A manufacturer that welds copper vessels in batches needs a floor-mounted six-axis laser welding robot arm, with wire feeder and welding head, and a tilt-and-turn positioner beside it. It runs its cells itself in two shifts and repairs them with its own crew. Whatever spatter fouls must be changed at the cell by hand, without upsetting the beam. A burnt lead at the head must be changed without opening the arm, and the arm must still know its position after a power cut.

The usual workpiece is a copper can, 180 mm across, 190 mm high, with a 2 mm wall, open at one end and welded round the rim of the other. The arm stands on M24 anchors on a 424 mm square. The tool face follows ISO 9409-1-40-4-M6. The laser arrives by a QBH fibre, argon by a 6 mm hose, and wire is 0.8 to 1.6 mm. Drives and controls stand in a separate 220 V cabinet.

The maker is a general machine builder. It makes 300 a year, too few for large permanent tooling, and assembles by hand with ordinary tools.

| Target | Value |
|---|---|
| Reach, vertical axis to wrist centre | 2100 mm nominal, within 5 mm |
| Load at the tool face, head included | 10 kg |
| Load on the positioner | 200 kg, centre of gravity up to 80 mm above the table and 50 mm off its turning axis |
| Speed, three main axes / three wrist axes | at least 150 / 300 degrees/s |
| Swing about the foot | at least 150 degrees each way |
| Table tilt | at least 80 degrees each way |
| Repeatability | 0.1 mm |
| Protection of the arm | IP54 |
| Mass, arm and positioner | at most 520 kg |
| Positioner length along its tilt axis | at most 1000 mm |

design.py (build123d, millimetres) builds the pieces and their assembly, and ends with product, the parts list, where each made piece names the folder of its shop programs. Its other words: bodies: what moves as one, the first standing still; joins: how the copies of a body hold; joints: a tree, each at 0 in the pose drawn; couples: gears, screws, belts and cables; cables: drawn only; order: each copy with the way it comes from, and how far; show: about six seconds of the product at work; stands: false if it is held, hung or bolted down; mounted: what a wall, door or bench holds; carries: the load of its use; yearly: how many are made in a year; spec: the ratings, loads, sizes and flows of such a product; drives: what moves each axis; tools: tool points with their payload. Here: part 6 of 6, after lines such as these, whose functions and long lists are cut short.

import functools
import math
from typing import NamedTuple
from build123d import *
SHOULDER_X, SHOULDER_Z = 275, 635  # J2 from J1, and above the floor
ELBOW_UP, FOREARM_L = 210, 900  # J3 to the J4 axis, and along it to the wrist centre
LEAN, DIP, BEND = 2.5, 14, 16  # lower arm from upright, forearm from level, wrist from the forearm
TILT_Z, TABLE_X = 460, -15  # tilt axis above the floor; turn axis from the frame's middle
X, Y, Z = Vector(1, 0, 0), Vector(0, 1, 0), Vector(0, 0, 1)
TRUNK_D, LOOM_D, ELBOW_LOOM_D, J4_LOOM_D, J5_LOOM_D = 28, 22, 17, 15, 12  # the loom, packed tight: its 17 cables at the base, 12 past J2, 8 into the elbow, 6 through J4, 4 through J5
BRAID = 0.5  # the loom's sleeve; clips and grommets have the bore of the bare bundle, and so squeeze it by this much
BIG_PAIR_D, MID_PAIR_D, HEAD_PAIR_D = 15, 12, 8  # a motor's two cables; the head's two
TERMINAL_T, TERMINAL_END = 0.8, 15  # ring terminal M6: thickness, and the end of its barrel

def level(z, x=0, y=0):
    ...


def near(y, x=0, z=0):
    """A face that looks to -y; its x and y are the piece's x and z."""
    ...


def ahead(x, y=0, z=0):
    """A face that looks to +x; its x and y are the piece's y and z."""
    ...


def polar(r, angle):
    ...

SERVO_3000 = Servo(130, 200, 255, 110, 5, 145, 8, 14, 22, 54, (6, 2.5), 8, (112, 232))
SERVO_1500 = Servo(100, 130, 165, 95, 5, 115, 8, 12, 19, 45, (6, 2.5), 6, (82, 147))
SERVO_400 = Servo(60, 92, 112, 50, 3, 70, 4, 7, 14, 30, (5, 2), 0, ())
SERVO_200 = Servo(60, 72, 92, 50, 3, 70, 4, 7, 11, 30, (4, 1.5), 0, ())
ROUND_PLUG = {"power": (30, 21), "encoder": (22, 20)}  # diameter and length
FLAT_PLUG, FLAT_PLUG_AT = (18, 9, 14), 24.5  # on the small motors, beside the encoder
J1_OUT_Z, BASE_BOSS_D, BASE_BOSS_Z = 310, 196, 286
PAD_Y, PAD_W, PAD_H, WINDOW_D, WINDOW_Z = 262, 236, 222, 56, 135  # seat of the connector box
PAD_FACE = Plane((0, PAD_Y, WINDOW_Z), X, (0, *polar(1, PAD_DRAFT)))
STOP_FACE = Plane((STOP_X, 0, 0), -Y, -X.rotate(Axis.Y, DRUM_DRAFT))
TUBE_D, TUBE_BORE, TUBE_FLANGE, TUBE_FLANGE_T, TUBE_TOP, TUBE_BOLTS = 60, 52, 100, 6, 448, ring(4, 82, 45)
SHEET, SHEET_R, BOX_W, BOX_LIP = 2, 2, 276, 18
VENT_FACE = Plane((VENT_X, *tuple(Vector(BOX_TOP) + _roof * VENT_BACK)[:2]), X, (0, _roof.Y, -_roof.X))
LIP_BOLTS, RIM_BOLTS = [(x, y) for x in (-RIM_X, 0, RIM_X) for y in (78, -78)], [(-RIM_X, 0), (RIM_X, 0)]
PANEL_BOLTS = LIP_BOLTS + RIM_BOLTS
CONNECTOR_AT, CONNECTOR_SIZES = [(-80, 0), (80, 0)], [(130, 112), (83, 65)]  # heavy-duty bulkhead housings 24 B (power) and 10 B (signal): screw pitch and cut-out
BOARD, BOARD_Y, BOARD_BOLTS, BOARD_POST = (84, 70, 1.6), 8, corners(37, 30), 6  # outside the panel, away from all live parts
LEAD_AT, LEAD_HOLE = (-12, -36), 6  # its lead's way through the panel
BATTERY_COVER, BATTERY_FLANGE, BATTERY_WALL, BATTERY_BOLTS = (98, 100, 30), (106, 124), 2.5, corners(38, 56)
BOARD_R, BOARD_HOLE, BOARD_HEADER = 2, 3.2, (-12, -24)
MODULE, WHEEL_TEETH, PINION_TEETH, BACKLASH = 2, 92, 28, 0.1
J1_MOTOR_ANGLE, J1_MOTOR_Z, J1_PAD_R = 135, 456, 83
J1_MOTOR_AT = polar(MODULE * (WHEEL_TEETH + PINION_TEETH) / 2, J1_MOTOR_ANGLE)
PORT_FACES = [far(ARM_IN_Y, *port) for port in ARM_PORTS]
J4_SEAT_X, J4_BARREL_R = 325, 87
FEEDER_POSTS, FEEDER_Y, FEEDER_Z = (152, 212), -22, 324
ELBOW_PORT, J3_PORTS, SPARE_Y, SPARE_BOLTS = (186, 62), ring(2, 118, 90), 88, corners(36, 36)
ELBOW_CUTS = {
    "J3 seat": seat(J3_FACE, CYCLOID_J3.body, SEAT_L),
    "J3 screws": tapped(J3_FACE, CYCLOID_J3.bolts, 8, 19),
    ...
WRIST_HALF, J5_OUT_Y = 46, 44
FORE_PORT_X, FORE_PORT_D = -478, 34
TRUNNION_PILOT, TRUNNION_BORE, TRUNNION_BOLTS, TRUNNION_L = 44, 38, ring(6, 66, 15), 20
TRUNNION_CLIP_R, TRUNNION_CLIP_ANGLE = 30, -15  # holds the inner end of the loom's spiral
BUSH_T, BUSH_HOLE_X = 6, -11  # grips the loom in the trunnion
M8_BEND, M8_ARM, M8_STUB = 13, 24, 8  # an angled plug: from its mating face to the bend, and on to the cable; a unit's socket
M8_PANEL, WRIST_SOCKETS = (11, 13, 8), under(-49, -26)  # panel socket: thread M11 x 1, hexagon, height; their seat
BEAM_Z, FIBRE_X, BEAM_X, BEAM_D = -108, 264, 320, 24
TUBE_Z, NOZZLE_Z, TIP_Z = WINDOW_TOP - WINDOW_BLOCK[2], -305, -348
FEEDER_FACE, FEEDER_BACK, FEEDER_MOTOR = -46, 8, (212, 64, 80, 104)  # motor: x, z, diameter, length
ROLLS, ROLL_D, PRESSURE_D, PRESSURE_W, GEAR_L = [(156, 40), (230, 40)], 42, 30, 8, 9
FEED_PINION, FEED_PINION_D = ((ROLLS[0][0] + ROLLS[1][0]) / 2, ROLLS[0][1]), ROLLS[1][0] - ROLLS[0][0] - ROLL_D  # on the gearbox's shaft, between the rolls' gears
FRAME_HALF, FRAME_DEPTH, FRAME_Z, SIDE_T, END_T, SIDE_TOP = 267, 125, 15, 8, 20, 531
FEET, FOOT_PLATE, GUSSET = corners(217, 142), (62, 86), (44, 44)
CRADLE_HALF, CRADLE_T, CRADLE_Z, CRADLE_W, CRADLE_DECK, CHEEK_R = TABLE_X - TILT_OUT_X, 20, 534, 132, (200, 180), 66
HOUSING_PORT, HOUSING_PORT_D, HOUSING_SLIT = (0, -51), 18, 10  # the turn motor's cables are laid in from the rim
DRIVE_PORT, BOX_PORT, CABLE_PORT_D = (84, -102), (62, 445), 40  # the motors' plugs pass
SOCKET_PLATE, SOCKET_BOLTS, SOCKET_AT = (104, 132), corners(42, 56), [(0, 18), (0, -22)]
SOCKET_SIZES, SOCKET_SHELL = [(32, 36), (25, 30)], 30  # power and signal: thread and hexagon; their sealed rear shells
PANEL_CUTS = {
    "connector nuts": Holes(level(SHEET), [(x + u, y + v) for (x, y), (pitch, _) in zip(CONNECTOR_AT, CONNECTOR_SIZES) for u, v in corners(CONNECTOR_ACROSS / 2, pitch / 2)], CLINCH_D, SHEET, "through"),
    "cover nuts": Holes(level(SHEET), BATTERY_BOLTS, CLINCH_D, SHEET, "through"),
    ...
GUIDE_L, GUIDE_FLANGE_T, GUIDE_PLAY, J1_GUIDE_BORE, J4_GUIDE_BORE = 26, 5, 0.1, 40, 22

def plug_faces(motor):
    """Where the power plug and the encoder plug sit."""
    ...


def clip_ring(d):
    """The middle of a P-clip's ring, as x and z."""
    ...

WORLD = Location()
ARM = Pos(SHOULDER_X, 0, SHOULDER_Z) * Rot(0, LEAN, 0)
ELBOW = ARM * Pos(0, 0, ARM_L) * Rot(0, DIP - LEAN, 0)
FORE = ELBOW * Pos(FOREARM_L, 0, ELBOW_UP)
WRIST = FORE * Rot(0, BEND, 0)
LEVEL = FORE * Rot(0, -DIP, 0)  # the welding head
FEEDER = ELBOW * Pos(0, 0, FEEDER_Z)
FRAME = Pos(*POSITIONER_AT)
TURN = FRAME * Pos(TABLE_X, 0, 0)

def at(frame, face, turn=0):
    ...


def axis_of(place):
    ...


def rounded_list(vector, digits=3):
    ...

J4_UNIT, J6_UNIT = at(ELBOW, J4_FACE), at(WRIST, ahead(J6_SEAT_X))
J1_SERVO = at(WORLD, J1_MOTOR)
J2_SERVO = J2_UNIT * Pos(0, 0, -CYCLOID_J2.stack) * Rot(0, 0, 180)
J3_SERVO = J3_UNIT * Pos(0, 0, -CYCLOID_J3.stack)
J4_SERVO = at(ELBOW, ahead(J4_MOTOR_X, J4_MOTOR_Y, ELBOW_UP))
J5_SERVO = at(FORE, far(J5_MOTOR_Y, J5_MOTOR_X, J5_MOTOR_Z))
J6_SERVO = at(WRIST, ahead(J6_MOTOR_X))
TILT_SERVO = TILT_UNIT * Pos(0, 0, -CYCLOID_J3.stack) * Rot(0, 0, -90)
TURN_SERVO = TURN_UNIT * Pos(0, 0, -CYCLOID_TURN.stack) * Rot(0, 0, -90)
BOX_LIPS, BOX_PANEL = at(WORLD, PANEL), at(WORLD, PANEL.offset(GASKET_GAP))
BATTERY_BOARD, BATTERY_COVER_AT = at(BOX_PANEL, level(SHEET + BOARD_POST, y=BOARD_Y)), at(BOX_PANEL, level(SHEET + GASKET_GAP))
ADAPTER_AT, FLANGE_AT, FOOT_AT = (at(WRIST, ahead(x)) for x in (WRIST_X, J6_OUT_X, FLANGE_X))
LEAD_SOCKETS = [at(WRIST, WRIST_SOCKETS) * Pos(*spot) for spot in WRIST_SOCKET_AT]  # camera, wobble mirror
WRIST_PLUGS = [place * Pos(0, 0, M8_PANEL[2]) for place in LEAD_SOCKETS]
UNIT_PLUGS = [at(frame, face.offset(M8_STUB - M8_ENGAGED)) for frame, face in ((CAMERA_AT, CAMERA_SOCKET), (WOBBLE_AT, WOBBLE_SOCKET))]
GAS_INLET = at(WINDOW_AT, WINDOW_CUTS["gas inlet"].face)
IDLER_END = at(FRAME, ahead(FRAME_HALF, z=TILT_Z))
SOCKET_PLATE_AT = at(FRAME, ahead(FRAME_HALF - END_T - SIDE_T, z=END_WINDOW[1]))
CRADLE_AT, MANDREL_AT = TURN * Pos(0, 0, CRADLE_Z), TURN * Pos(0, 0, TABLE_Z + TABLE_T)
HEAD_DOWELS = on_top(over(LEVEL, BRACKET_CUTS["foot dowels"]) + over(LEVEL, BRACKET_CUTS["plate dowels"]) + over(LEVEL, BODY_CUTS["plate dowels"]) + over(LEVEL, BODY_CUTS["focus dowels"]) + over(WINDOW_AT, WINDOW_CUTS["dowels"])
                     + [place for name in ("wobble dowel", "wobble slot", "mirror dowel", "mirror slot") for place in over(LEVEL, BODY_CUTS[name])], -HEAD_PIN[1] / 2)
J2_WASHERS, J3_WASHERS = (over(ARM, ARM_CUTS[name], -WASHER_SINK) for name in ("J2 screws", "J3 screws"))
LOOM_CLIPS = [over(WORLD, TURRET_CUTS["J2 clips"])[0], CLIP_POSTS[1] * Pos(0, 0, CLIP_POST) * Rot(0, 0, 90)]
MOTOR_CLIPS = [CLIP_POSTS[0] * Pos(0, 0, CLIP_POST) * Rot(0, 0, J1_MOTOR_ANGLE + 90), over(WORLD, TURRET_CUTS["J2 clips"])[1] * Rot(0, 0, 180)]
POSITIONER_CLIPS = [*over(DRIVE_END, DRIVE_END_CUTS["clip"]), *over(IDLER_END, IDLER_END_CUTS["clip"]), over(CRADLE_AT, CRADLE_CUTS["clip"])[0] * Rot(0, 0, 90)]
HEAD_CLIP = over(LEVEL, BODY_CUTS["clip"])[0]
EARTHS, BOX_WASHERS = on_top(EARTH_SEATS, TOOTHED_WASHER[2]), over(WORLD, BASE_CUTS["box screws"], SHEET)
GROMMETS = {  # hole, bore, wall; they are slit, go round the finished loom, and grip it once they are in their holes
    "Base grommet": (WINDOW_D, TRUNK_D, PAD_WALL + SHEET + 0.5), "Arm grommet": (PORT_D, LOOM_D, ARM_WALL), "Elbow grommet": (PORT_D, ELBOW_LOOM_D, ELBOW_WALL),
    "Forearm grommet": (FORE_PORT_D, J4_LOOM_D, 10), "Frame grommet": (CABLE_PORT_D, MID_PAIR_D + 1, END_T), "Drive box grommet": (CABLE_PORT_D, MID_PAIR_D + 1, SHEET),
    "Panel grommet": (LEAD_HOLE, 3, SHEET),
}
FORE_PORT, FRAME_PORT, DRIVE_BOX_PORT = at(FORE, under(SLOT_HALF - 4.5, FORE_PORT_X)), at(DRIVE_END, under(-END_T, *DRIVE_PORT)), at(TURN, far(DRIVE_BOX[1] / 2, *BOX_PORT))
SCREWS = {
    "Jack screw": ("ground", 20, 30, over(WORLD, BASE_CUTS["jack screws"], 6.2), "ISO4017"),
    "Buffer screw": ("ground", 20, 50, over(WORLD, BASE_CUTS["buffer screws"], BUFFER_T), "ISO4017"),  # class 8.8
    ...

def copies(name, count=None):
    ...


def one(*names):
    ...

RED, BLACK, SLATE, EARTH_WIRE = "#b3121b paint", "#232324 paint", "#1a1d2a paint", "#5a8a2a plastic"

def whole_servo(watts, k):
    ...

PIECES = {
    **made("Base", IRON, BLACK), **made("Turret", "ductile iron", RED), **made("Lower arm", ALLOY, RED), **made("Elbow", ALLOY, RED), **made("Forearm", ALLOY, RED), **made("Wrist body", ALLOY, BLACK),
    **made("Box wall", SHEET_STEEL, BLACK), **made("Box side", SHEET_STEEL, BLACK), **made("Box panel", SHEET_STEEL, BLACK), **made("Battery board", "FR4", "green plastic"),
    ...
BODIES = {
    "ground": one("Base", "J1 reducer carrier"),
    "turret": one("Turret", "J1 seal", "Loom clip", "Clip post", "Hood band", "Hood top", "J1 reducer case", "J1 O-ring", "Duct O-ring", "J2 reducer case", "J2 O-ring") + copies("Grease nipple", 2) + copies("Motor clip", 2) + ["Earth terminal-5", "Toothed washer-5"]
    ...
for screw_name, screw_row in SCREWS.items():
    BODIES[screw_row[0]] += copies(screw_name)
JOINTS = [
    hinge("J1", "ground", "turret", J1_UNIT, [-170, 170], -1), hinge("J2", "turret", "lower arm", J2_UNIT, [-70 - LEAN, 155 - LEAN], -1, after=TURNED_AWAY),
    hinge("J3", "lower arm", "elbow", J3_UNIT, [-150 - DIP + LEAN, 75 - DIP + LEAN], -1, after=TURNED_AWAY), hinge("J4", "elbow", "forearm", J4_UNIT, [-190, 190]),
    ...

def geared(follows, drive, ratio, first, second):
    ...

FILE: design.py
COUPLES = [
    geared("J1 wheel", "J1", -36.75, "J1 reducer input-1", "J1 reducer carrier-1"),
    {"follows": "J1 rotor", "drive": "J1 wheel", "ratio": -WHEEL_TEETH / PINION_TEETH, "between": ["Pinion-1", "Centre wheel-1"]},
    geared("J2 rotor", "J2", 129, "J2 input gear-1", "J2 reducer output-1"), geared("J3 rotor", "J3", -121, "J3 input gear-1", "J3 reducer output-1"),
    geared("J4 input", "J4", -50, "J4 reducer input-1", "J4 reducer output-1"), {"follows": "J4 rotor", "drive": "J4 input", "between": ["Motor pulley-1", "J4 pulley-1"], "belt": "J4 belt-1"},
    geared("J5 input", "J5", -50, "J5 reducer input-1", "J5 reducer output-1"), {"follows": "J5 rotor", "drive": "J5 input", "between": ["Motor pulley-2", "J5 pulley-1"], "belt": "J5 belt-1"},
    geared("J6 rotor", "J6", -50, "J6 reducer input-1", "J6 reducer output-1"),
    geared("tilt rotor", "tilt", 121, "Tilt input gear-1", "Tilt reducer output-1"), geared("turn rotor", "turn", 121, "Turn input gear-1", "Turn reducer output-1"),
    geared("feed pinion", "feed", -ROLL_D / FEED_PINION_D, "Feed pinion-1", "Feed roll-2"), geared("rear roll", "feed pinion", -FEED_PINION_D / ROLL_D, "Feed roll-1", "Feed pinion-1"),
    geared("pressure roll", "feed", -ROLL_D / PRESSURE_D, "Pressure roll-2", "Feed roll-2"), geared("rear pressure roll", "rear roll", -ROLL_D / PRESSURE_D, "Pressure roll-1", "Feed roll-1"),
]


def drive(joint, watts, k, rated, peak, speed):
    return {"joint": joint, "by": [f"Servo {watts} stator-{k}", f"Servo {watts} rotor-{k}"], "rated": rated, "peak": peak, "speed": speed, "brake": True}


# Motor torque x ratio x efficiency (cycloidal 0.85, strain wave 0.7), or the reducer's own limit where that is less; the drive of J1 limits its current to stay under both.
# At full stretch and load the controller takes 0.9 s to bring J1 and J2 to speed. With both at top speed, weight, centrifugal and Coriolis forces and these ramps
# put at most 3880 N m on the J1 reducer's bearing, which is rated 3920.
DRIVES = [
    drive("J1", 3000, 1, 980, 2450, 170), drive("J2", 3000, 2, 1560, 3920, 170), drive("J3", 1500, 1, 490, 1470, 200),
    drive("J4", 400, 1, 71, 212, 350), drive("J5", 400, 2, 39, 98, 350), drive("J6", 200, 1, 22, 56, 540),
    drive("tilt", 1500, 2, 490, 1470, 70), drive("turn", 1500, 3, 167, 412, 70),
    {"joint": "feed", "by": ["Wire feeder-1", "Feed pinion-1"], "rated": 2.4, "peak": 4.8, "speed": 900},
]


def joined(how, first, *others):
    return [[first, other, how] for other in others]


CLINCH_NUTS, DOWELS_OF_HEAD = copies("Clinch nut", len(PANEL_BOLTS + PANEL_CUTS["connector nuts"].spots + BATTERY_BOLTS)), copies("Head dowel", len(HEAD_DOWELS))
BOX_NUTS, PANEL_NUTS = CLINCH_NUTS[:len(PANEL_BOLTS)], CLINCH_NUTS[len(PANEL_BOLTS):]
JOINS = [  # the welds are MAG fillet welds
    *[join for k in (1, 2) for join in joined("weld", f"Box rim-{k}", f"Box side-{k}", "Box wall-1") + joined("press", f"Box rim-{k}", BOX_NUTS[len(LIP_BOLTS) + k - 1])],
    *joined("snap", "Box wall-1", "Box vent-1"), *joined("snap", "Box panel-1", "Panel grommet-1"), *joined("snap", "J4 tube-1", "Tube bush-1"), *joined("press", "J4 tube-1", "Loom bush-1"), *joined("press", "Forearm-1", "Zero plug-1"), *joined("press", "Idler housing-1", "Housing bush-1"),
    *joined("press", "J2 reducer output-1", "Hub dowel-1"), *joined("press", "J3 reducer output-1", "Hub dowel-2"), *joined("press", "Bracket foot-1", "Zero pin-1"),
    *joined("press", "Head bracket-1", *DOWELS_OF_HEAD[:4]), *joined("press", "Head body-1", *DOWELS_OF_HEAD[4:8], *DOWELS_OF_HEAD[10::2]), *joined("press", "Window block-1", *DOWELS_OF_HEAD[8:10]),
    *joined("press", "Wobble mirror-1", DOWELS_OF_HEAD[11]), *joined("press", "Turning mirror-1", DOWELS_OF_HEAD[13]),
    *joined("weld", "Box wall-1", *copies("Box side", 2)), *joined("weld", "Hood top-1", "Hood band-1"), *joined("press", "Box panel-1", *copies("Board post", 4), "Earth stud-1"),
    *joined("press", "Box wall-1", *BOX_NUTS[:len(LIP_BOLTS)]), *joined("press", "Box panel-1", *PANEL_NUTS), *joined("press", "Turret-1", "J1 seal-1"), *joined("snap", "J1 tube-1", *copies("J1 cable guide", 2)),
    *joined("snap", "Base-1", "Base grommet-1"), *joined("snap", "Lower arm-1", *copies("Arm grommet", 2)), *joined("snap", "Elbow-1", "Elbow grommet-1"),
    *joined("snap", "Forearm-1", "Forearm grommet-1"), *joined("snap", "Drive end-1", "Frame grommet-1"), *joined("snap", "Drive box back-1", "Drive box grommet-1"),
    *joined("press", "Trunnion-1", "Fork bearing inner ring-1", "Trunnion bush-1"), *joined("press", "Idler pin-1", "Idler bearing inner ring-1", "Pin bush-1"),
    *joined("glue", "Forearm-1", "Fork bearing outer ring-1"), *joined("glue", "Idler housing-1", "Idler bearing outer ring-1"),  # with retaining compound of medium strength, which a puller frees
    *joined("press", "Wire feeder-1", *copies("Feeder pivot", 2)), *joined("press", "Tool flange-1", "Tool dowel-1"), *joined("glue", "Head body-1", "Head display-1"), *joined("rests", "Workpiece-1", "Table-1"),
    *[join for side in copies("Frame side", 2) for join in joined("weld", side, *one("Frame floor", "Drive end", "Idler end"))],
    *[join for k, (_, y) in enumerate(FEET) for join in joined("weld", f"Frame side-{1 + (y > 0)}", f"Frame foot-{k + 1}", f"Gusset-{2 * k + 1}", f"Gusset-{2 * k + 2}") + joined("weld", f"Frame foot-{k + 1}", f"Gusset-{2 * k + 1}", f"Gusset-{2 * k + 2}")],
    *joined("weld", "Cradle plate-1", *copies("Cradle cheek", 2), *copies("Cradle pad", 2)), *joined("weld", "Gusset-9", "Cradle cheek-1", "Cradle pad-1"), *joined("weld", "Gusset-10", "Cradle cheek-2", "Cradle pad-2"),
    *joined("weld", "Shroud-1", "Shroud end-1", "Shroud floor-1"), *joined("weld", "Drive box-1", "Drive box back-1", "Drive box floor-1"),
]


# ---------------------------------------------------------------- order of assembly
def put(names, way=None, travel=150, back=False):
    """way: a direction, or a place whose z is the direction."""
    names = [name if name[0] == "@" or name[-1].isdigit() else f"{name}-1" for name in ([names] if isinstance(names, str) else names)]
    if way is None:
        return {"put": names}
    return {"put": names, "from": rounded_list((axis_of(way) if isinstance(way, Location) else way) * (-1 if back else 1), 6), "travel": travel}


def screw_in(*names, travel=120):
    """One step for each way in which the screws point."""
    steps = {}
    for name in names:
        for copy, place in zip(copies(name), SCREWS[name][3]):
            steps.setdefault((name, *rounded_list(axis_of(place))), put([], place, travel))["put"].append(copy)
    return list(steps.values())


def group(name, *steps):
    return {"group": name, "steps": [step for item in steps for step in (item if isinstance(item, list) else [item])]}


def laid(name):
    return {**put(name), "in_place": "wound"}


def geared_motor(axis, watts, k, place):
    return group(f"{axis} motor", put(whole_servo(watts, k)), laid(f"Servo {watts} O-ring-{k}"), put(f"{axis} input gear", place), screw_in(f"{axis} gear screw"))


def earthed(k, travel=60):
    return [put(f"Toothed washer-{k}", EARTHS[k - 1], travel), put(f"Earth terminal-{k}", EARTHS[k - 1], travel)]


def wave_unit(axis):
    return put([f"{axis} reducer {part}" for part in ("housing", "output", "input")])


def cycloid_unit(axis, o_ring_copy):
    return group(f"{axis} reducer", put([f"{axis} reducer case", f"{axis} reducer output"]), laid(o_ring_copy))


ORDER = group(
    "all",
    put("Base"), screw_in("Jack screw"), put("J1 buffer", STOP_FACE.z_dir), screw_in("Buffer screw"),
    group("J1 reducer", put(["J1 reducer case", "J1 reducer carrier", "J1 reducer input"]), laid("J1 O-ring"), put("Duct O-ring", Z), put("Centre wheel", Z), screw_in("Wheel screw")),
    group("turret", put("Turret"), put("J1 seal", -Z, 200), put("@J1 reducer", -Z, 200), screw_in("J1 case screw"), put("Grease nipple-1", Z, 40), put("Grease nipple-2", Y), screw_in("Turret plug", travel=40)),
    put("@turret", Z, 200), screw_in("J1 carrier screw", travel=360), group("J1 tube", put("J1 tube"), put("J1 cable guide-1", -Z), laid("Tube O-ring")), put("@J1 tube", -Z, 480), screw_in("J1 tube screw", travel=360), put("J1 cable guide-2", Z, 40),
    group("J1 motor", put(whole_servo(3000, 1)), laid("Servo 3000 O-ring-1"), put("Pinion", -Z), put("Pinion washer", -Z), screw_in("Pinion screw")), put("@J1 motor", Z, 450), screw_in("J1 motor screw", travel=400),
    group("hood", put("Hood top"), put("Hood band", -Z)), put("@hood", Z, 100), screw_in("Hood screw"),
    cycloid_unit("J2", "J2 O-ring"), put("@J2 reducer", -Y, 250), screw_in("J2 case screw", travel=250), put("Hub dowel-1", -Y),
    geared_motor("J2", 3000, 2, J2_SERVO), put("@J2 motor", Y, 300), screw_in("J2 motor screw", travel=320),
    put("Clip post-1", Z, 300), put("Motor clip-1", Z, 30), put("Motor clip-2", Y, 30), put("Loom clip-1", Y, 30), screw_in("Turret clip screw", travel=40), earthed(5), screw_in("Turret earth screw"),
    group("lower arm", put("Lower arm"), put(copies("Arm grommet", 2), Y), earthed(2), screw_in("Arm earth screw")), put("@lower arm", -Y, 200), put(copies("J2 washer", len(J2_WASHERS)), -Y, 200), screw_in("J2 output screw", travel=200),
    cycloid_unit("J3", "Reducer O-ring-1"), geared_motor("J3", 1500, 1, J3_SERVO),
    group("J4 reducer", wave_unit("J4"), put("J4 pulley", J4_UNIT, back=True), screw_in("J4 pulley screw")),
    group("J4 motor", put(whole_servo(400, 1)), put("Motor pulley-1", J4_SERVO), screw_in("J4 set screw"), put("J4 motor mount", J4_SERVO), screw_in("J4 motor screw"), laid("J4 belt")),
    # The J4 motor goes in with the belt hung on it; the reducer's pulley slides into the slack loop, and the shims tighten it.
    group("elbow", put("Elbow"), put("Elbow grommet", Y), put("Grease nipple-3", Y), screw_in("Elbow plug", "Pad plug"), put("@J3 reducer", -Y, 200), screw_in("J3 case screw"), put("@J3 motor", Y, 200), screw_in("J3 motor screw", travel=220),
          put("Hub dowel-2", -Y), put("@J4 motor", -Y, 200), screw_in("Mount screw"), put("@J4 reducer", J4_UNIT), screw_in("J4 case screw"), put(copies("Belt shim", 2), J4_UNIT, 40, back=True), put("Cover gasket", -Y), put("Elbow cover", -Y), screw_in("Cover screw"),
          put("Clip post-2", Y), put("Loom clip-2", Y, 30), screw_in("Elbow clip screw")),
    put("@elbow", Y, 200), put(copies("J3 washer", len(J3_WASHERS)), -Y, 200), screw_in("J3 output screw", "Arm plug", travel=200), put(["J2 lid", "J3 lid"], -Y, 200), screw_in("J2 lid screw", "J3 lid screw", travel=200),
    put("Forearm", J4_UNIT), group("J4 tube", put("J4 tube"), put("Tube bush", J4_UNIT, 40, back=True)), put("@J4 tube", J4_UNIT, 700), screw_in("J4 output screw", travel=700), put("Loom bush", J4_UNIT, 700), put("Forearm grommet", FORE, 60, back=True),
    group("wrist body", put("Wrist body"), put(["Camera wrist socket", "Wobble wrist socket"], LEAD_SOCKETS[0], 40)), put("@wrist body", J4_UNIT, 200),
    group("J5 reducer", wave_unit("J5"), put("J5 pulley", Y), screw_in("J5 pulley screw")), put("@J5 reducer", Y), screw_in("J5 case screw"), screw_in("J5 output screw", travel=200),
    group("trunnion", put("Trunnion"), put(["Fork bearing outer ring", "Fork bearing inner ring"], Y)), put("@trunnion", -Y), screw_in("Trunnion screw"), put("Trunnion bush", -Y), put("Trunnion clip", -Y), screw_in("Trunnion clip screw"),
    group("J5 motor", put(whole_servo(400, 2)), put("Motor pulley-2", Y), screw_in("J5 set screw"), put("J5 motor plate", Y), screw_in("J5 motor screw")),
    put("@J5 motor", Y, 200), laid("J5 belt"), screw_in("J5 plate screw"), put("Zero plug", Y), put("Belt gasket", Y), put("Belt lid", Y), screw_in("Belt lid screw"),
    group("J6 drive", wave_unit("J6"), put("J6 coupling", J6_UNIT, back=True), screw_in("Coupling screw"), put("J6 adapter", J6_UNIT, back=True), screw_in("J6 case screw"), put(whole_servo(200, 1), J6_UNIT, back=True), screw_in("J6 motor screw")),
    put("@J6 drive", J6_UNIT, 200), screw_in("Adapter screw"), group("cap", put("Wrist cap"), laid("Cap O-ring")), put("@cap", -Y), screw_in("Cap screw"),
    put("Tool flange", J6_UNIT), screw_in("Flange screw"), put("Tool dowel", J6_UNIT),
    group("bracket", put("Head bracket"), put(DOWELS_OF_HEAD[:2], J6_UNIT, back=True), put(DOWELS_OF_HEAD[2:4], X), put("Bracket foot", J6_UNIT, back=True), screw_in("Bracket screw"), put("Zero pin", WRIST)),
    put("@bracket", J6_UNIT), screw_in("Foot screw"), put("Head plate", X), screw_in("Head plate screw"),
    group("lens", put("Focus block"), put("Glass O-ring", Z), put("Focusing lens", Z), put("Lens spacer", Z)), group("window block", put("Window block"), put(DOWELS_OF_HEAD[8:10], Z), put("Gas fitting", Y)),
    group("drawer", put("Window drawer"), put("Drawer front", X), screw_in("Drawer screw"), put("Window O-ring", Z), put("Protective window", Z), put("Window ring", Z), put("Drawer lid", Z), screw_in("Drawer lid screw")),
    group("wobble mirror", put("Wobble mirror"), put(DOWELS_OF_HEAD[11], Y)), group("turning mirror", put("Turning mirror"), put(DOWELS_OF_HEAD[13], -Y)),
    group("head", put("Head body"), put(DOWELS_OF_HEAD[10], -Y), put(DOWELS_OF_HEAD[12], Y), put("@wobble mirror", -Y), put("@turning mirror", Y), put("Collimator", Z), put("Lens tube", Z), screw_in("Wobble screw", "Mirror screw", "Collimator screw", "Lens tube screw"), put("Camera", Z), put("Head display", X),
          put(DOWELS_OF_HEAD[4:6], -X), put(DOWELS_OF_HEAD[6:8], -Z), put("@lens", -Z), screw_in("Focus block screw"), put("@window block", -Z), screw_in("Focus screw"),
          put("Nozzle tube", -Z), put("Nozzle", -Z), put("Head clip", Y, 30), screw_in("Head clip screw")),
    put("@head", X), screw_in("Head body screw", travel=300), put("@drawer", X), put("Thumb screw", X),
    put(["Camera wrist plug", "Wobble wrist plug"], WRIST_PLUGS[0], 40), put("Camera plug", UNIT_PLUGS[0], 40), put("Wobble plug", UNIT_PLUGS[1], 40),
    put(one("Wire feeder", "Feed pinion") + [copy for name in ("Feed roll", "Pressure roll", "Feeder pivot", "Feeder knob") for copy in copies(name, 2)], FEEDER), screw_in("Feeder screw", travel=160),
    group("box", put("Box wall"), put(copies("Box rim", 2), BOX_PANEL), put(BOX_NUTS, BOX_PANEL, 15, back=True), put("Box side-1", X), put("Box side-2", -X), put("Box vent", VENT_FACE.z_dir)),
    put("@box", Y), put(copies("Toothed washer", len(EARTHS + BOX_WASHERS))[len(EARTHS):], PAD_FACE.z_dir, 250), earthed(1, 250), screw_in("Box screw", "Base earth screw", travel=250), put("Base grommet", PAD_FACE.z_dir, 60),
    group("panel", put("Box panel"), put(PANEL_NUTS + copies("Board post", 4), BOX_PANEL, back=True), put("Earth stud", BOX_PANEL), earthed(4), put("Earth nut", EARTHS[3]),
          put(["Base connector", "Base signal connector", "Panel grommet"], BOX_PANEL), screw_in("Connector screw"), put("Battery board", BATTERY_BOARD), screw_in("Board screw")),
    put("Panel gasket", BOX_PANEL), put("@panel", BOX_PANEL), screw_in("Panel screw"), put("Battery gasket", BOX_PANEL), put("Battery cover", BOX_PANEL), screw_in("Battery cover screw"),
    group("frame", put("Frame floor"), put("Drive end", -X), put("Idler end", X), put("Frame side-1", -Y), put("Frame side-2", Y), put(copies("Frame foot", 4), -Z), put(copies("Gusset", 8), Z, 550)),
    group("cradle", put("Cradle plate"), put(copies("Cradle cheek", 2), -Z), put(copies("Cradle pad", 2), -Z), put(["Gusset-9", "Gusset-10"], -Z)),
    cycloid_unit("Tilt", "Reducer O-ring-2"), geared_motor("Tilt", 1500, 2, TILT_SERVO), cycloid_unit("Turn", "Turn O-ring"), geared_motor("Turn", 1500, 3, TURN_SERVO),
    group("shroud", put("Shroud"), put("Shroud floor", -Z), put("Shroud end", -X)), group("drive box", put("Drive box"), put("Drive box back", Y), put("Drive box floor", -Z)),
    group("pin", put("Idler pin"), put("Pin bush", -X, 40)),
    group("sockets", put("Socket plate"), put(["Positioner socket", "Positioner signal socket"], X)), group("idler", put("Idler housing"), put(["Idler bearing outer ring", "Idler bearing inner ring"], -X)),
    # The bare cradle is bolted in first, while a nutrunner has room between its cheeks; the turn drive follows through the frame's floor.
    group("positioner", put("@frame"), put("@sockets", -X, 60), screw_in("Socket plate screw"), earthed(3), put("Frame grommet", X, 60),
          put("Positioner clip-1", X, 30), put("Positioner clip-2", -X, 30), screw_in("Frame earth screw", "Frame clip screw"),
          put("@cradle", Z, 400), put("@Tilt reducer", -X), put("Tilt adapter", -X), screw_in("Tilt case screw", "Tilt plug"), screw_in("Tilt output screw", "Cradle plug", travel=350),
          put("@Tilt motor", -X), screw_in("Tilt motor screw", travel=200), put("@shroud", -X, 280), screw_in("Shroud screw"), put("@pin", X), screw_in("Pin screw", travel=350), put("@idler", X), put(copies("Housing washer", 6), X), screw_in("Housing screw"),
          put("@Turn reducer", -Z, 600), put("Turn adapter", -Z, 600), screw_in("Turn case screw", "Turn plug"), put("@Turn motor", -Z, 600), screw_in("Turn motor screw", travel=500),
          put("@drive box", -Z, 600), screw_in("Drive box screw", travel=40), put("Drive box grommet", Y), put("Positioner clip-3", -Z, 30), screw_in("Cradle clip screw"),
          put("Housing bush", X), put("Idler cap", X), screw_in("Idler cap screw"), put("Table", Z), screw_in("Table screw", "Table plug"), put("Mandrel", Z), screw_in("Mandrel screw", travel=200), laid("Mandrel O-ring")),
    put("@positioner", -Y, 600), put("Workpiece", Z, 200),
)["steps"]

# ---------------------------------------------------------------- cables
def via(body, frame, *stations):
    """Points of a cable's way with their directions, given in a link's own axes."""
    return [(body, (frame * Pos(point)).position, ((frame * Pos(way)).position - frame.position).normalized()) for point, way in stations]


def wound(body, frame, radii, angles, rise=0):
    """A way round the frame's z: its first and last radius, its first and last angle, and how far it rises."""
    steps = math.ceil(abs(angles[1] - angles[0]) / 30)
    point = lambda k: Vector(*polar(*[first + (last - first) * k / steps for first, last in (radii, angles)]), rise * k / steps)
    return via(body, frame, *[(point(k), point(k + 0.1) - point(k - 0.1)) for k in range(steps + 1)])


def into_plug(body, servo_at, motor, encoder, heading):
    """The end of a cable in the side of an angled plug; heading is in the plug's axes."""
    d, length = ROUND_PLUG["encoder" if encoder else "power"] if motor.sockets else (FLAT_PLUG[heading[0] == 0] + 4, FLAT_PLUG[2])
    return via(body, at(servo_at, plug_faces(motor)[encoder]), (Vector(0, 0, 0.68 * length) - Vector(heading).normalized() * (d / 2 - 2), heading))


def cable(d, *ways, finish="black rubber"):
    return {"d": d, "finish": finish, "through": [[body, rounded_list(point, 1), rounded_list(heading)] for way in ways for body, point, heading in way]}


def from_connector(encoder, pin):
    return via("ground", BOX_PANEL, ((CONNECTOR_AT[encoder][0], (6 if encoder else 8) * (pin - 4), SHEET - 10), -Z))


def from_socket(encoder, u, v=0):
    x, y = SOCKET_AT[encoder]
    return via("ground", SOCKET_PLATE_AT, ((x + u, y + v, -SOCKET_SHELL), -Z))


def in_clip(body, place, size, way, d=0, side=0):
    """Through the middle of a P-clip, or along one side of it."""
    x, z = clip_ring(size)
    return via(body, place, *[((x + side * (size - d) / 2, way * y, z), Y * way) for y in ((0,) if side else (-6, 6))])


def in_grommet(body, place, name, way):
    """Straight through a grommet, along its z or against it."""
    return via(body, place, *[((0, 0, z), Z * way) for z in (-GROMMETS[name][2] - 3, 1)[::way]])


def into_terminal(body, place):
    return via(body, place, ((TERMINAL_END + 16, 0, 3), -X), ((TERMINAL_END - 3, 0, 2), -X))


# The loom is of robot cable for 180 degrees of twist a metre and moving bends of 7.5 diameters. Each stretch is tied every 60 mm and lies in a braided sleeve,
# which is drawn on the two outside loops only, simplified. Clips and grommets squeeze it on both sides of each joint, so that each keeps its own slack.
# A bight in the drum gives J1 1 m to twist in, between the base's grommet and the turret's clips. The loom then stands in a loop beside J2.
UP_J1 = (via("ground", WORLD, ((0, PAD_Y + 14, WINDOW_Z), -Y), ((0, PAD_Y - 20, WINDOW_Z), -Y), ((0, 130, 84), (0, -1, -1)), ((0, -10, 28), -Y), ((0, -71, 54), (0, -1, 1)), ((0, -96, 114), Z),
             ((0, -48, 195), (0, 1, 0.6)), ((0, 0, BASE_BOSS_Z - 10), Z)) + via("turret", WORLD, ((0, 0, TUBE_TOP + GUIDE_FLANGE_T), Z)))
PAST_J2 = (via("turret", WORLD, ((70, 30, 545), (1, 0.1, 0.7))) + in_clip("turret", LOOM_CLIPS[0], LOOM_D, -1) + via("turret", WORLD, ((97, 47, 796), (-0.9, 0.3, 1)), ((55, 52, 1034), (1, -0.5, 1)))
           + via("lower arm", ARM, ((-141, 3, 414), (1, -0.5, -0.4)), ((-82, -56, 313), (-0.2, -0.6, -1))))
UP_ARM = in_grommet("lower arm", at(ARM, PORT_FACES[0]), "Arm grommet", -1) + via("lower arm", ARM, ((-74, -215, 330), Z), ((-76, -215, 615), Z))
PAST_J3 = (in_grommet("lower arm", at(ARM, PORT_FACES[1]), "Arm grommet", 1) + via("lower arm", ARM, ((-150, 20, 770), (-0.6, 1, 1)), ((-120, 150, 850), (1, 0.9, 0.8)), ((-55, 186, 890), (1, 0.5, 0.2)))
           + via("elbow", ELBOW, ((29, 183, 10), (1, -0.6, 0.3))) + in_clip("elbow", LOOM_CLIPS[1], LOOM_D, -1))
INTO_ELBOW = via("elbow", ELBOW, ((ELBOW_PORT[0], 90, ELBOW_PORT[1]), -Y)) + in_grommet("elbow", at(ELBOW, ELBOW_CUTS["port"].face), "Elbow grommet", -1) + via("elbow", ELBOW, ((175, -31, 95), (-0.4, -0.6, 1)))
# A free coil in the gearcase gives J4 1.1 m between the grommets of elbow and forearm, or 175 degrees a metre.
COIL_X, COIL_R, COIL_TURNS, COIL_PITCH, PORT_BEND = 202, 50, 2.25, 17, 42.5
COIL = at(ELBOW, near(-COIL_TURNS * COIL_PITCH, COIL_X, ELBOW_UP - COIL_R))
THROUGH_J4 = (wound("elbow", COIL, (COIL_R, COIL_R), (180, 180 - 360 * COIL_TURNS), -COIL_TURNS * COIL_PITCH) + via("elbow", ELBOW, ((J4_SEAT_X - 60, 0, ELBOW_UP), X))
              + wound("forearm", at(FORE, near(0, FORE_PORT_X - PORT_BEND, PORT_BEND)), (PORT_BEND, PORT_BEND), (-90, 0))[:-1] + in_grommet("forearm", FORE_PORT, "Forearm grommet", -1)
              + via("forearm", FORE, ((FORE_PORT_X + 50, -8, 100), (1, -0.3, 0.3))))
# At J5 the loom does not twist. It lies under the wrist's cap like a clock spring, 0.54 m long, and winds up on radii of about 45 with the 90 mm that a bow in the cheek pays out.
# From the clip on the trunnion onward it is at rest.
SPIRAL_R, SPIRAL_ANGLE, TAIL_R, TAIL_ANGLE = 72, 135, 23, 142
CLIP_R, CLIP_Y = TRUNNION_CLIP_R - clip_ring(J5_LOOM_D)[0], -WRIST_HALF - TRUNNION_L - clip_ring(J5_LOOM_D)[1]
SPIRAL = wound("wrist", at(WRIST, near(CLIP_Y)), (SPIRAL_R, CLIP_R), (SPIRAL_ANGLE + BEND, TRUNNION_CLIP_ANGLE - 360))
PAST_J5 = (via("forearm", FORE, ((-345, -66, 122), (1, -0.5, 0.2)), ((-285, -74, 118), (1, 0, -0.5)), ((-240, -72, 55), (0.3, 0, -1)), ((-190, -68, -2), (1, 0, -0.4)), ((-130, -68, -8), (1, -0.1, 0.3)))
           + [("forearm", *station[1:]) for station in SPIRAL[:len(SPIRAL) // 2]] + SPIRAL[len(SPIRAL) // 2:]
           + wound("wrist", at(WRIST, near(CLIP_Y), TRUNNION_CLIP_ANGLE) * Pos(CLIP_R - TAIL_R, -6), (TAIL_R, TAIL_R), (0, -TAIL_ANGLE))
           + via("wrist", WRIST, ((BUSH_HOLE_X + 3, CLIP_Y + 7.5, -7), (-0.4, 1, 0.9)), *[((BUSH_HOLE_X, way * BUSH_T / 2 - WRIST_HALF, 0), Y) for way in (-1, 1)]))
STRETCHES = [UP_J1, PAST_J2 + UP_ARM + PAST_J3, INTO_ELBOW, THROUGH_J4, PAST_J5]
LOOM = {  # each cable's diameter, and where it lies from the loom's middle in each stretch that it runs through
    "J1 power": (10, (-8.8, 2.1)),
    "J1 encoder": (5, (7.2, 8.9)),
    "J2 power": (10, (8.6, -2.6)),
    "J2 encoder": (5, (10.5, 4.6)),
    "turret earth": (3, (8, -9.5)),
    "arm earth": (3, (5.4, -11.1), (8.2, -4.7)),
    "feeder": (6, (2.4, -7.6), (4, -6.9)),
    "J3 power": (8, (-3.5, 9.4), (-4.7, 5.2)),
    "J3 encoder": (5, (2.7, 11.2), (4.1, 7.4)),
    "J4 power": (6, (-4.5, -10), (-4.7, -6.1), (-4, -3.8)),
    "J4 encoder": (5, (-4, -4.6), (-1.7, -1), (0.1, 0.1)),
    "J5 power": (6, (0.7, -1.8), (5, -1), (4.2, -3.5), (2.7, -3.6)),
    "J5 encoder": (5, (-1.4, 3.3), (1.5, 3.2), (2.4, 5.5), (1.1, 4.9)),
    "J6 power": (6, (-9.3, -5.9), (-7.9, -1.1), (-5.1, 2.1), (-4.4, -0.6), (-2.9, -0.6)),
    "J6 encoder": (5, (5.6, 4.2), (7.6, 3.8), (5.7, 1.8), (4.8, 1.5), (3.3, 1.2)),
    "camera": (4, (1.9, 6.8), (-0.1, 9), (-2.1, 6.1), (-3.3, 4.4), (-0.7, 3.9)),
    "wobble": (4, (0.1, -12), (-0.6, -9), (0.2, -6.5), (-2.1, -5.1), (0.8, -3.9)),
}


def in_loom(name, upto=None):
    """One cable's way along the loom."""
    way = [(*station, slot) for stretch, slot in zip(STRETCHES, LOOM[name][1:]) for station in stretch][:upto]
    across, last, moved = X, way[0][2], []
    for body, point, heading, (u, v) in way:
        across = (across - (last + heading) * (across.dot(heading) / (1 + last.dot(heading)))).normalized()
        moved.append((body, point + across * u + heading.cross(across) * v, heading))
        last = heading
    return moved


def loom_cable(name, start, *end, upto=None, **more):
    return cable(LOOM[name][0], start, in_loom(name, upto), *end, **more)


def round_j1_motor(*stations):
    return via("turret", Pos(*J1_MOTOR_AT, J1_MOTOR_Z), *[((*polar(r, angle), z), (*polar(1, angle + 90), rise)) for r, angle, z, rise in stations])


# The turn motor's two cables make a free coil in the idler cap, between the bushes of housing and pin. It opens and closes with the tilt, so that they hardly twist
TILT_COIL_R, TILT_COIL_ANGLES, TILT_COIL_Z, TILT_COIL_RISE = 66, (195, -405), 52, 18


def tilt_coil(y):
    """Out of the housing's port, round the cap, and by two equal bends into the pin; y: how far the cable lies outside the pair's middle."""
    bend, last = TILT_COIL_R / (1 + math.sqrt(2)), TILT_COIL_ANGLES[1]
    start = TILT_COIL_Z - y / 2
    top = start + TILT_COIL_RISE
    arc = lambda face, r, angles, rise=0: wound("ground", at(IDLER_END, face), (r, r), angles, rise)
    return (arc(near(HOUSING_PORT[1], -bend, TILT_COIL_Z - bend), bend - y, (0, 90)) + arc(level(start), TILT_COIL_R + y, TILT_COIL_ANGLES, TILT_COIL_RISE)
            + arc(level(top, bend, -bend), bend + y, (last, last - 135))[1:] + arc(ahead(-y, -bend, top - bend), bend, (90, 0))[1:])

def motor_cables(encoder):
    """The power and brake cables, or the encoder cables, of all eight motors."""
    side = 1 - 2 * encoder
    size = lambda power: 5 if encoder else power
    arm_cable = lambda axis, *end: loom_cable(f"J{axis} {'encoder' if encoder else 'power'}", from_connector(encoder, axis - 1), *end)
    motor_clip = lambda k, way: in_clip("turret", MOTOR_CLIPS[k], BIG_PAIR_D, way, size(10), side)
    positioner_clip = lambda body, k, way: in_clip(body, POSITIONER_CLIPS[k], MID_PAIR_D, way, size(8), -side)
    y, j1_plug = 2 - 6 * encoder, SERVO_3000.sockets[encoder]  # the two lie side by side
    return [
        arm_cable(1, round_j1_motor((106 + y, -10, 62, 0.4)), motor_clip(0, -1), round_j1_motor((104, 110, 90 + 50 * encoder, 0.3 + 0.9 * encoder), (106 - 22 * encoder, 178, j1_plug, 0)),
                  into_plug("turret", J1_SERVO, SERVO_3000, encoder, (-1, 0, 0))),
        arm_cable(2, via("turret", WORLD, ((60, 48 + y, 508), (1, 0.2, 0.2)), ((140, 36 + y, 520), (1, -0.2, 0.2))), motor_clip(1, 1),
                  *([via("turret", WORLD, ((SHOULDER_X - 108, 80, SHOULDER_Z - 10), (-0.2, 1, 0)), ((SHOULDER_X - 100, 160, SHOULDER_Z - 6), (0.3, 1, 0)))] * encoder), into_plug("turret", J2_SERVO, SERVO_3000, encoder, (0, -1, 0))),
        arm_cable(3, via("elbow", ELBOW, ((166 + y, 110, 22), (0, -1, 0.4)), ((122, 74 + 10 * encoder, 48), (-1, 0, 0.2))), into_plug("elbow", J3_SERVO, SERVO_1500, encoder, (-1, 0, 0))),
        arm_cable(4, via("elbow", ELBOW, ((182 + 6 * side, -52, 146), (0, -0.7, 1))), via("elbow", ELBOW, ((157, -76, 166), (-0.4, -0.3, 1)) if encoder else ((176, -118, 186), (-0.4, -0.4, 1))),
                  into_plug("elbow", J4_SERVO, SERVO_400, encoder, (0, -1, 0) if encoder else (1, 0, 0))),
        arm_cable(5, into_plug("forearm", J5_SERVO, SERVO_400, encoder, (1, 0, 0))),
        arm_cable(6, into_plug("wrist", J6_SERVO, SERVO_200, encoder, (1, -0.5 * side, 0))),
        cable(size(8), from_socket(encoder, -5), via("ground", FRAME, ((60, y - DRIVE_PORT[0], 40), -X), ((-170, y - DRIVE_PORT[0], 40), -X), ((-236, y - DRIVE_PORT[0], 110), Z)), positioner_clip("ground", 0, -1),
              via("ground", FRAME_PORT, ((-y, 34, 34), -Y), ((-y, 0, 0), -Z), ((-y, 0, -END_T - 30), -Z)), into_plug("ground", TILT_SERVO, SERVO_1500, encoder, (1, 0, 0))),
        cable(size(8), from_socket(encoder, 5), via("ground", FRAME, ((178 - 8 * encoder, 5, 210), Z)), positioner_clip("ground", 1, -1),
              via("ground", FRAME, ((238.5, -y, 385), Z), ((262.5, -y, 409), X)), tilt_coil(y),
              via("cradle", TURN, ((CRADLE_HALF - CRADLE_T, -y, TILT_Z), -X), ((176, 24 - y, 492), (-0.3, 0.6, 1))), positioner_clip("cradle", 2, 1),
              via("cradle", TURN, ((104, 84 - y, 522), (-0.3, 1, -0.2)), ((BOX_PORT[0] + 6 - y, 114, 478), (-0.4, 0, -1))), via("cradle", DRIVE_BOX_PORT, ((-y, 0, 0), -Z)),
              via("cradle", TURN, ((68, 20, 420 - 30 * encoder), (0, -1, -0.6 - 0.8 * encoder)), ((68, -30 + 6 * encoder, 395 - 55 * encoder), (0, -1, -0.4 * encoder))), into_plug("cradle", TURN_SERVO, SERVO_1500, encoder, (-1, 0, 0))),
    ]


def head_cables(k, inside, *outside):
    """The cable to a socket under the wrist, and the cordset from there to its unit; a loose loop behind the head lets J6 turn once each way."""
    name, side = ("camera", "wobble")[k], 1 - 2 * k
    u, out_of_plug = 2 * side, Vector(M8_ARM, 0, M8_BEND)
    return [loom_cable(name, from_connector(1, 6 + k), via("wrist", WRIST, *inside), via("wrist", LEAD_SOCKETS[k], ((0, 0, -M8_PANEL[2]), Z))),
            cable(LOOM[name][0], via("wrist", WRIST_PLUGS[k], (out_of_plug, X)), via("wrist", WRIST, ((90, 36 + u, -64), (1, 0.3, 0.2))),
                  via("tool", LEVEL, ((205, 58 + u, -100), (1, 0.1, 0.4)), ((262, 64 + u, -84), X), ((290, 60 + u, -112), -Z), ((262, 50 + u, -140), -X)),
                  in_clip("tool", HEAD_CLIP, HEAD_PAIR_D, -1, LOOM[name][0], side), via("tool", LEVEL, *outside), via("tool", UNIT_PLUGS[k], (out_of_plug, -X)))]


# The cabinet, with the drives, their fuses, the 24 V supply, the contactors and the stop button, stands apart and is left out. So are the light-tight cell with its door switch,
# which keeps hands from the moving links and the feed rolls, and the laser's dress pack: fibre, water and gas hoses, which end at the head's sockets, and the wire's conduit with its guide,
# which are both still to be designed; two threads in the window block's side are ready for the guide. The pack's clamps go on the pads of lower arm and elbow and on the forearm's lugs.
# Rails:  motor phases, 220 V three-phase, from eight servo drives on a 311 V link that the stop button's contactors cut: the power connectors of base and positioner
#         24 V 5 A from the cabinet's supply, by one brake output for each motor, in the power cables; 24 V 3 A from the feeder's driver
#         5 V 0.2 A for each encoder from its drive: their signal connectors, which are smaller, so that no plug fits the wrong one
#         3.6 V 0.3 mA from the battery board, fused at 0.1 A, which keeps the turn counts of the arm's six encoders; the positioner's two have their cell in the cabinet
# Earth:           a core of each power cable to its motor and so to the link that carries it; wires of 2.5 mm2 to screws of their own on base, turret, lower arm and positioner, and to a stud on the panel
# J1, J2:          3 kW, 18 A, 54 A for 3 s, 177 V induced at the top speed of J2; poles of 70 A; cable of 10 mm, 4 x 2.5 and 2 x 0.5 mm2 for the brake (0.9 A)
# J3, tilt, turn:  1.5 kW, 7 A, 21 A for 3 s; poles of 40 A (J3) and 30 A; cable of 8 mm, 4 x 1.5 and 2 x 0.5 mm2 for the brake (0.7 A)
# J4, J5, J6:      400 and 200 W, 2.8 A, 8.4 A for 3 s; poles of 16 A; cable of 6 mm, 4 x 0.5 and 2 x 0.25 mm2 for the brake (0.3 A)
# Encoders:        screened cable of 5 mm, three pairs: supply, data and battery
# Camera, wobble mirror: 24 V 0.3 A and 15 V 2 A from the laser's controller, with their signals; screened cables of 4 mm from the base's signal connector to the M8 sockets
#                  under the wrist, and from there a cordset each, which is changed without opening the arm
# Wire feeder:     24 V 2.5 A; cable of 6 mm, 2 x 1 mm2
CABLES = [
    *motor_cables(0), *motor_cables(1),
    loom_cable("feeder", from_connector(0, 6), via("elbow", ELBOW, ((180, 146, 80), (0.1, -0.2, 1)), ((FEEDER_MOTOR[0], 96, 290), Z), ((FEEDER_MOTOR[0], 96, FEEDER_Z + FEEDER_MOTOR[1] - FEEDER_MOTOR[2] / 2), Z))),
    *head_cables(0, [((-23, -24, -5), (-1, 1, -0.4)), ((-31, 0, -17), (0, 1, -0.8))], ((262, 42, -62), (1, 0, 0.8))),
    *head_cables(1, [((-22, -23, -12), (-0.6, 1, -1))], ((234, 40, -82), Z), ((232, 22, -64), -Y), ((226, -26, -64), -Y)),
    cable(3, via("ground", BATTERY_BOARD, ((*BOARD_HEADER, BOARD[2]), Z), ((*BOARD_HEADER, 10), Z), ((BOARD_HEADER[0], BOARD_HEADER[1] - 10, 20), -Y)),
          via("ground", BOX_PANEL, ((*LEAD_AT, 18), -Z), ((*LEAD_AT, -8), -Z), ((34, -6, -32), (1, 0.6, 0))), [(body, point, -heading) for body, point, heading in from_connector(1, 8)]),
    cable(3, from_connector(0, 7), into_terminal("ground", EARTHS[0]), finish=EARTH_WIRE),
    cable(3, from_connector(0, -1), via("ground", BOX_PANEL, ((-64, -24, -26), (1, 1, 0))), into_terminal("ground", EARTHS[3]), finish=EARTH_WIRE),
    loom_cable("arm earth", from_connector(0, 8), into_terminal("lower arm", EARTHS[1]), upto=len(UP_J1 + PAST_J2), finish=EARTH_WIRE),
    cable(3, from_socket(0, -2, 9), via("ground", FRAME, ((194, -8, 202), Z), ((220, -24, 232), (1, -0.4, 0.6))), into_terminal("ground", EARTHS[2]), finish=EARTH_WIRE),
    loom_cable("turret earth", from_connector(0, 9), via("turret", WORLD, ((60, 30, 492), (1, 0.1, 0.2)), ((180, 20, 522), (1, 0, 0.3))), into_terminal("turret", EARTHS[4]), finish=EARTH_WIRE),
    *[cable(LOOM_D + 2 * BRAID, loop) for loop in (PAST_J2[2:] + UP_ARM[:1], PAST_J3[1:-1])],  # the sleeves of the loops at J2 and J3, from grip to grip
]

SHOW = [
    {"move": {"J1": -7.7, "J2": -1.4, "J3": 22.7, "J4": 25, "J5": -23.3, "J6": -32.8, "tilt": 35}, "seconds": 1.2},
    {"move": {"J1": -7.6, "J2": 0.5, "J3": 25.7, "J5": -28.6, "J6": -31.2}, "seconds": 0.5},
    {"move": {"turn": 360, "feed": 720}, "seconds": 2.6, "steady": True},
    {"move": {"J1": -7.7, "J2": -1.4, "J3": 22.7, "J5": -23.3, "J6": -32.8}, "seconds": 0.4},
    {"move": {"J1": 35, "J2": -18, "J3": 0, "J4": -30, "J5": 15, "J6": 40, "tilt": 0}, "seconds": 1.3},
    {"move": {"J1": 0, "J2": 0, "J4": 0, "J5": 0, "J6": 0}, "seconds": 0.8},
]

product = {
    "name": "Six-axis laser welding robot, 2100 mm reach, with two-axis positioner",
    "yearly": 300,
    "pieces": PIECES,
    "bodies": BODIES,
    "joins": JOINS,
    "joints": JOINTS,
    "couples": COUPLES,
    "drives": DRIVES,
    "tools": [{"on": "Tool flange-1", "at": rounded_list(FOOT_AT.position), "payload_kg": 10}, {"on": "Table-1", "at": rounded_list(MANDREL_AT.position), "payload_kg": 200}],
    "carries": [{"on": ["Tool flange-1"], "newtons": 100}, {"on": ["Table-1"], "newtons": 2000}],
    "cables": CABLES,
    "order": ORDER,
    "show": SHOW,
    "stands": False,
    "mounted": ["Base-1", *copies("Frame foot", 4)],
    "spec": {"grams": 456000, "volts": 220,
             "flows": [{"of": "argon", "bar": 0.5, "in": rounded_list(GAS_INLET.position), "out": rounded_list((LEVEL * Pos(BEAM_X, 0, TIP_Z + 2)).position), "bore": 2}]},
}
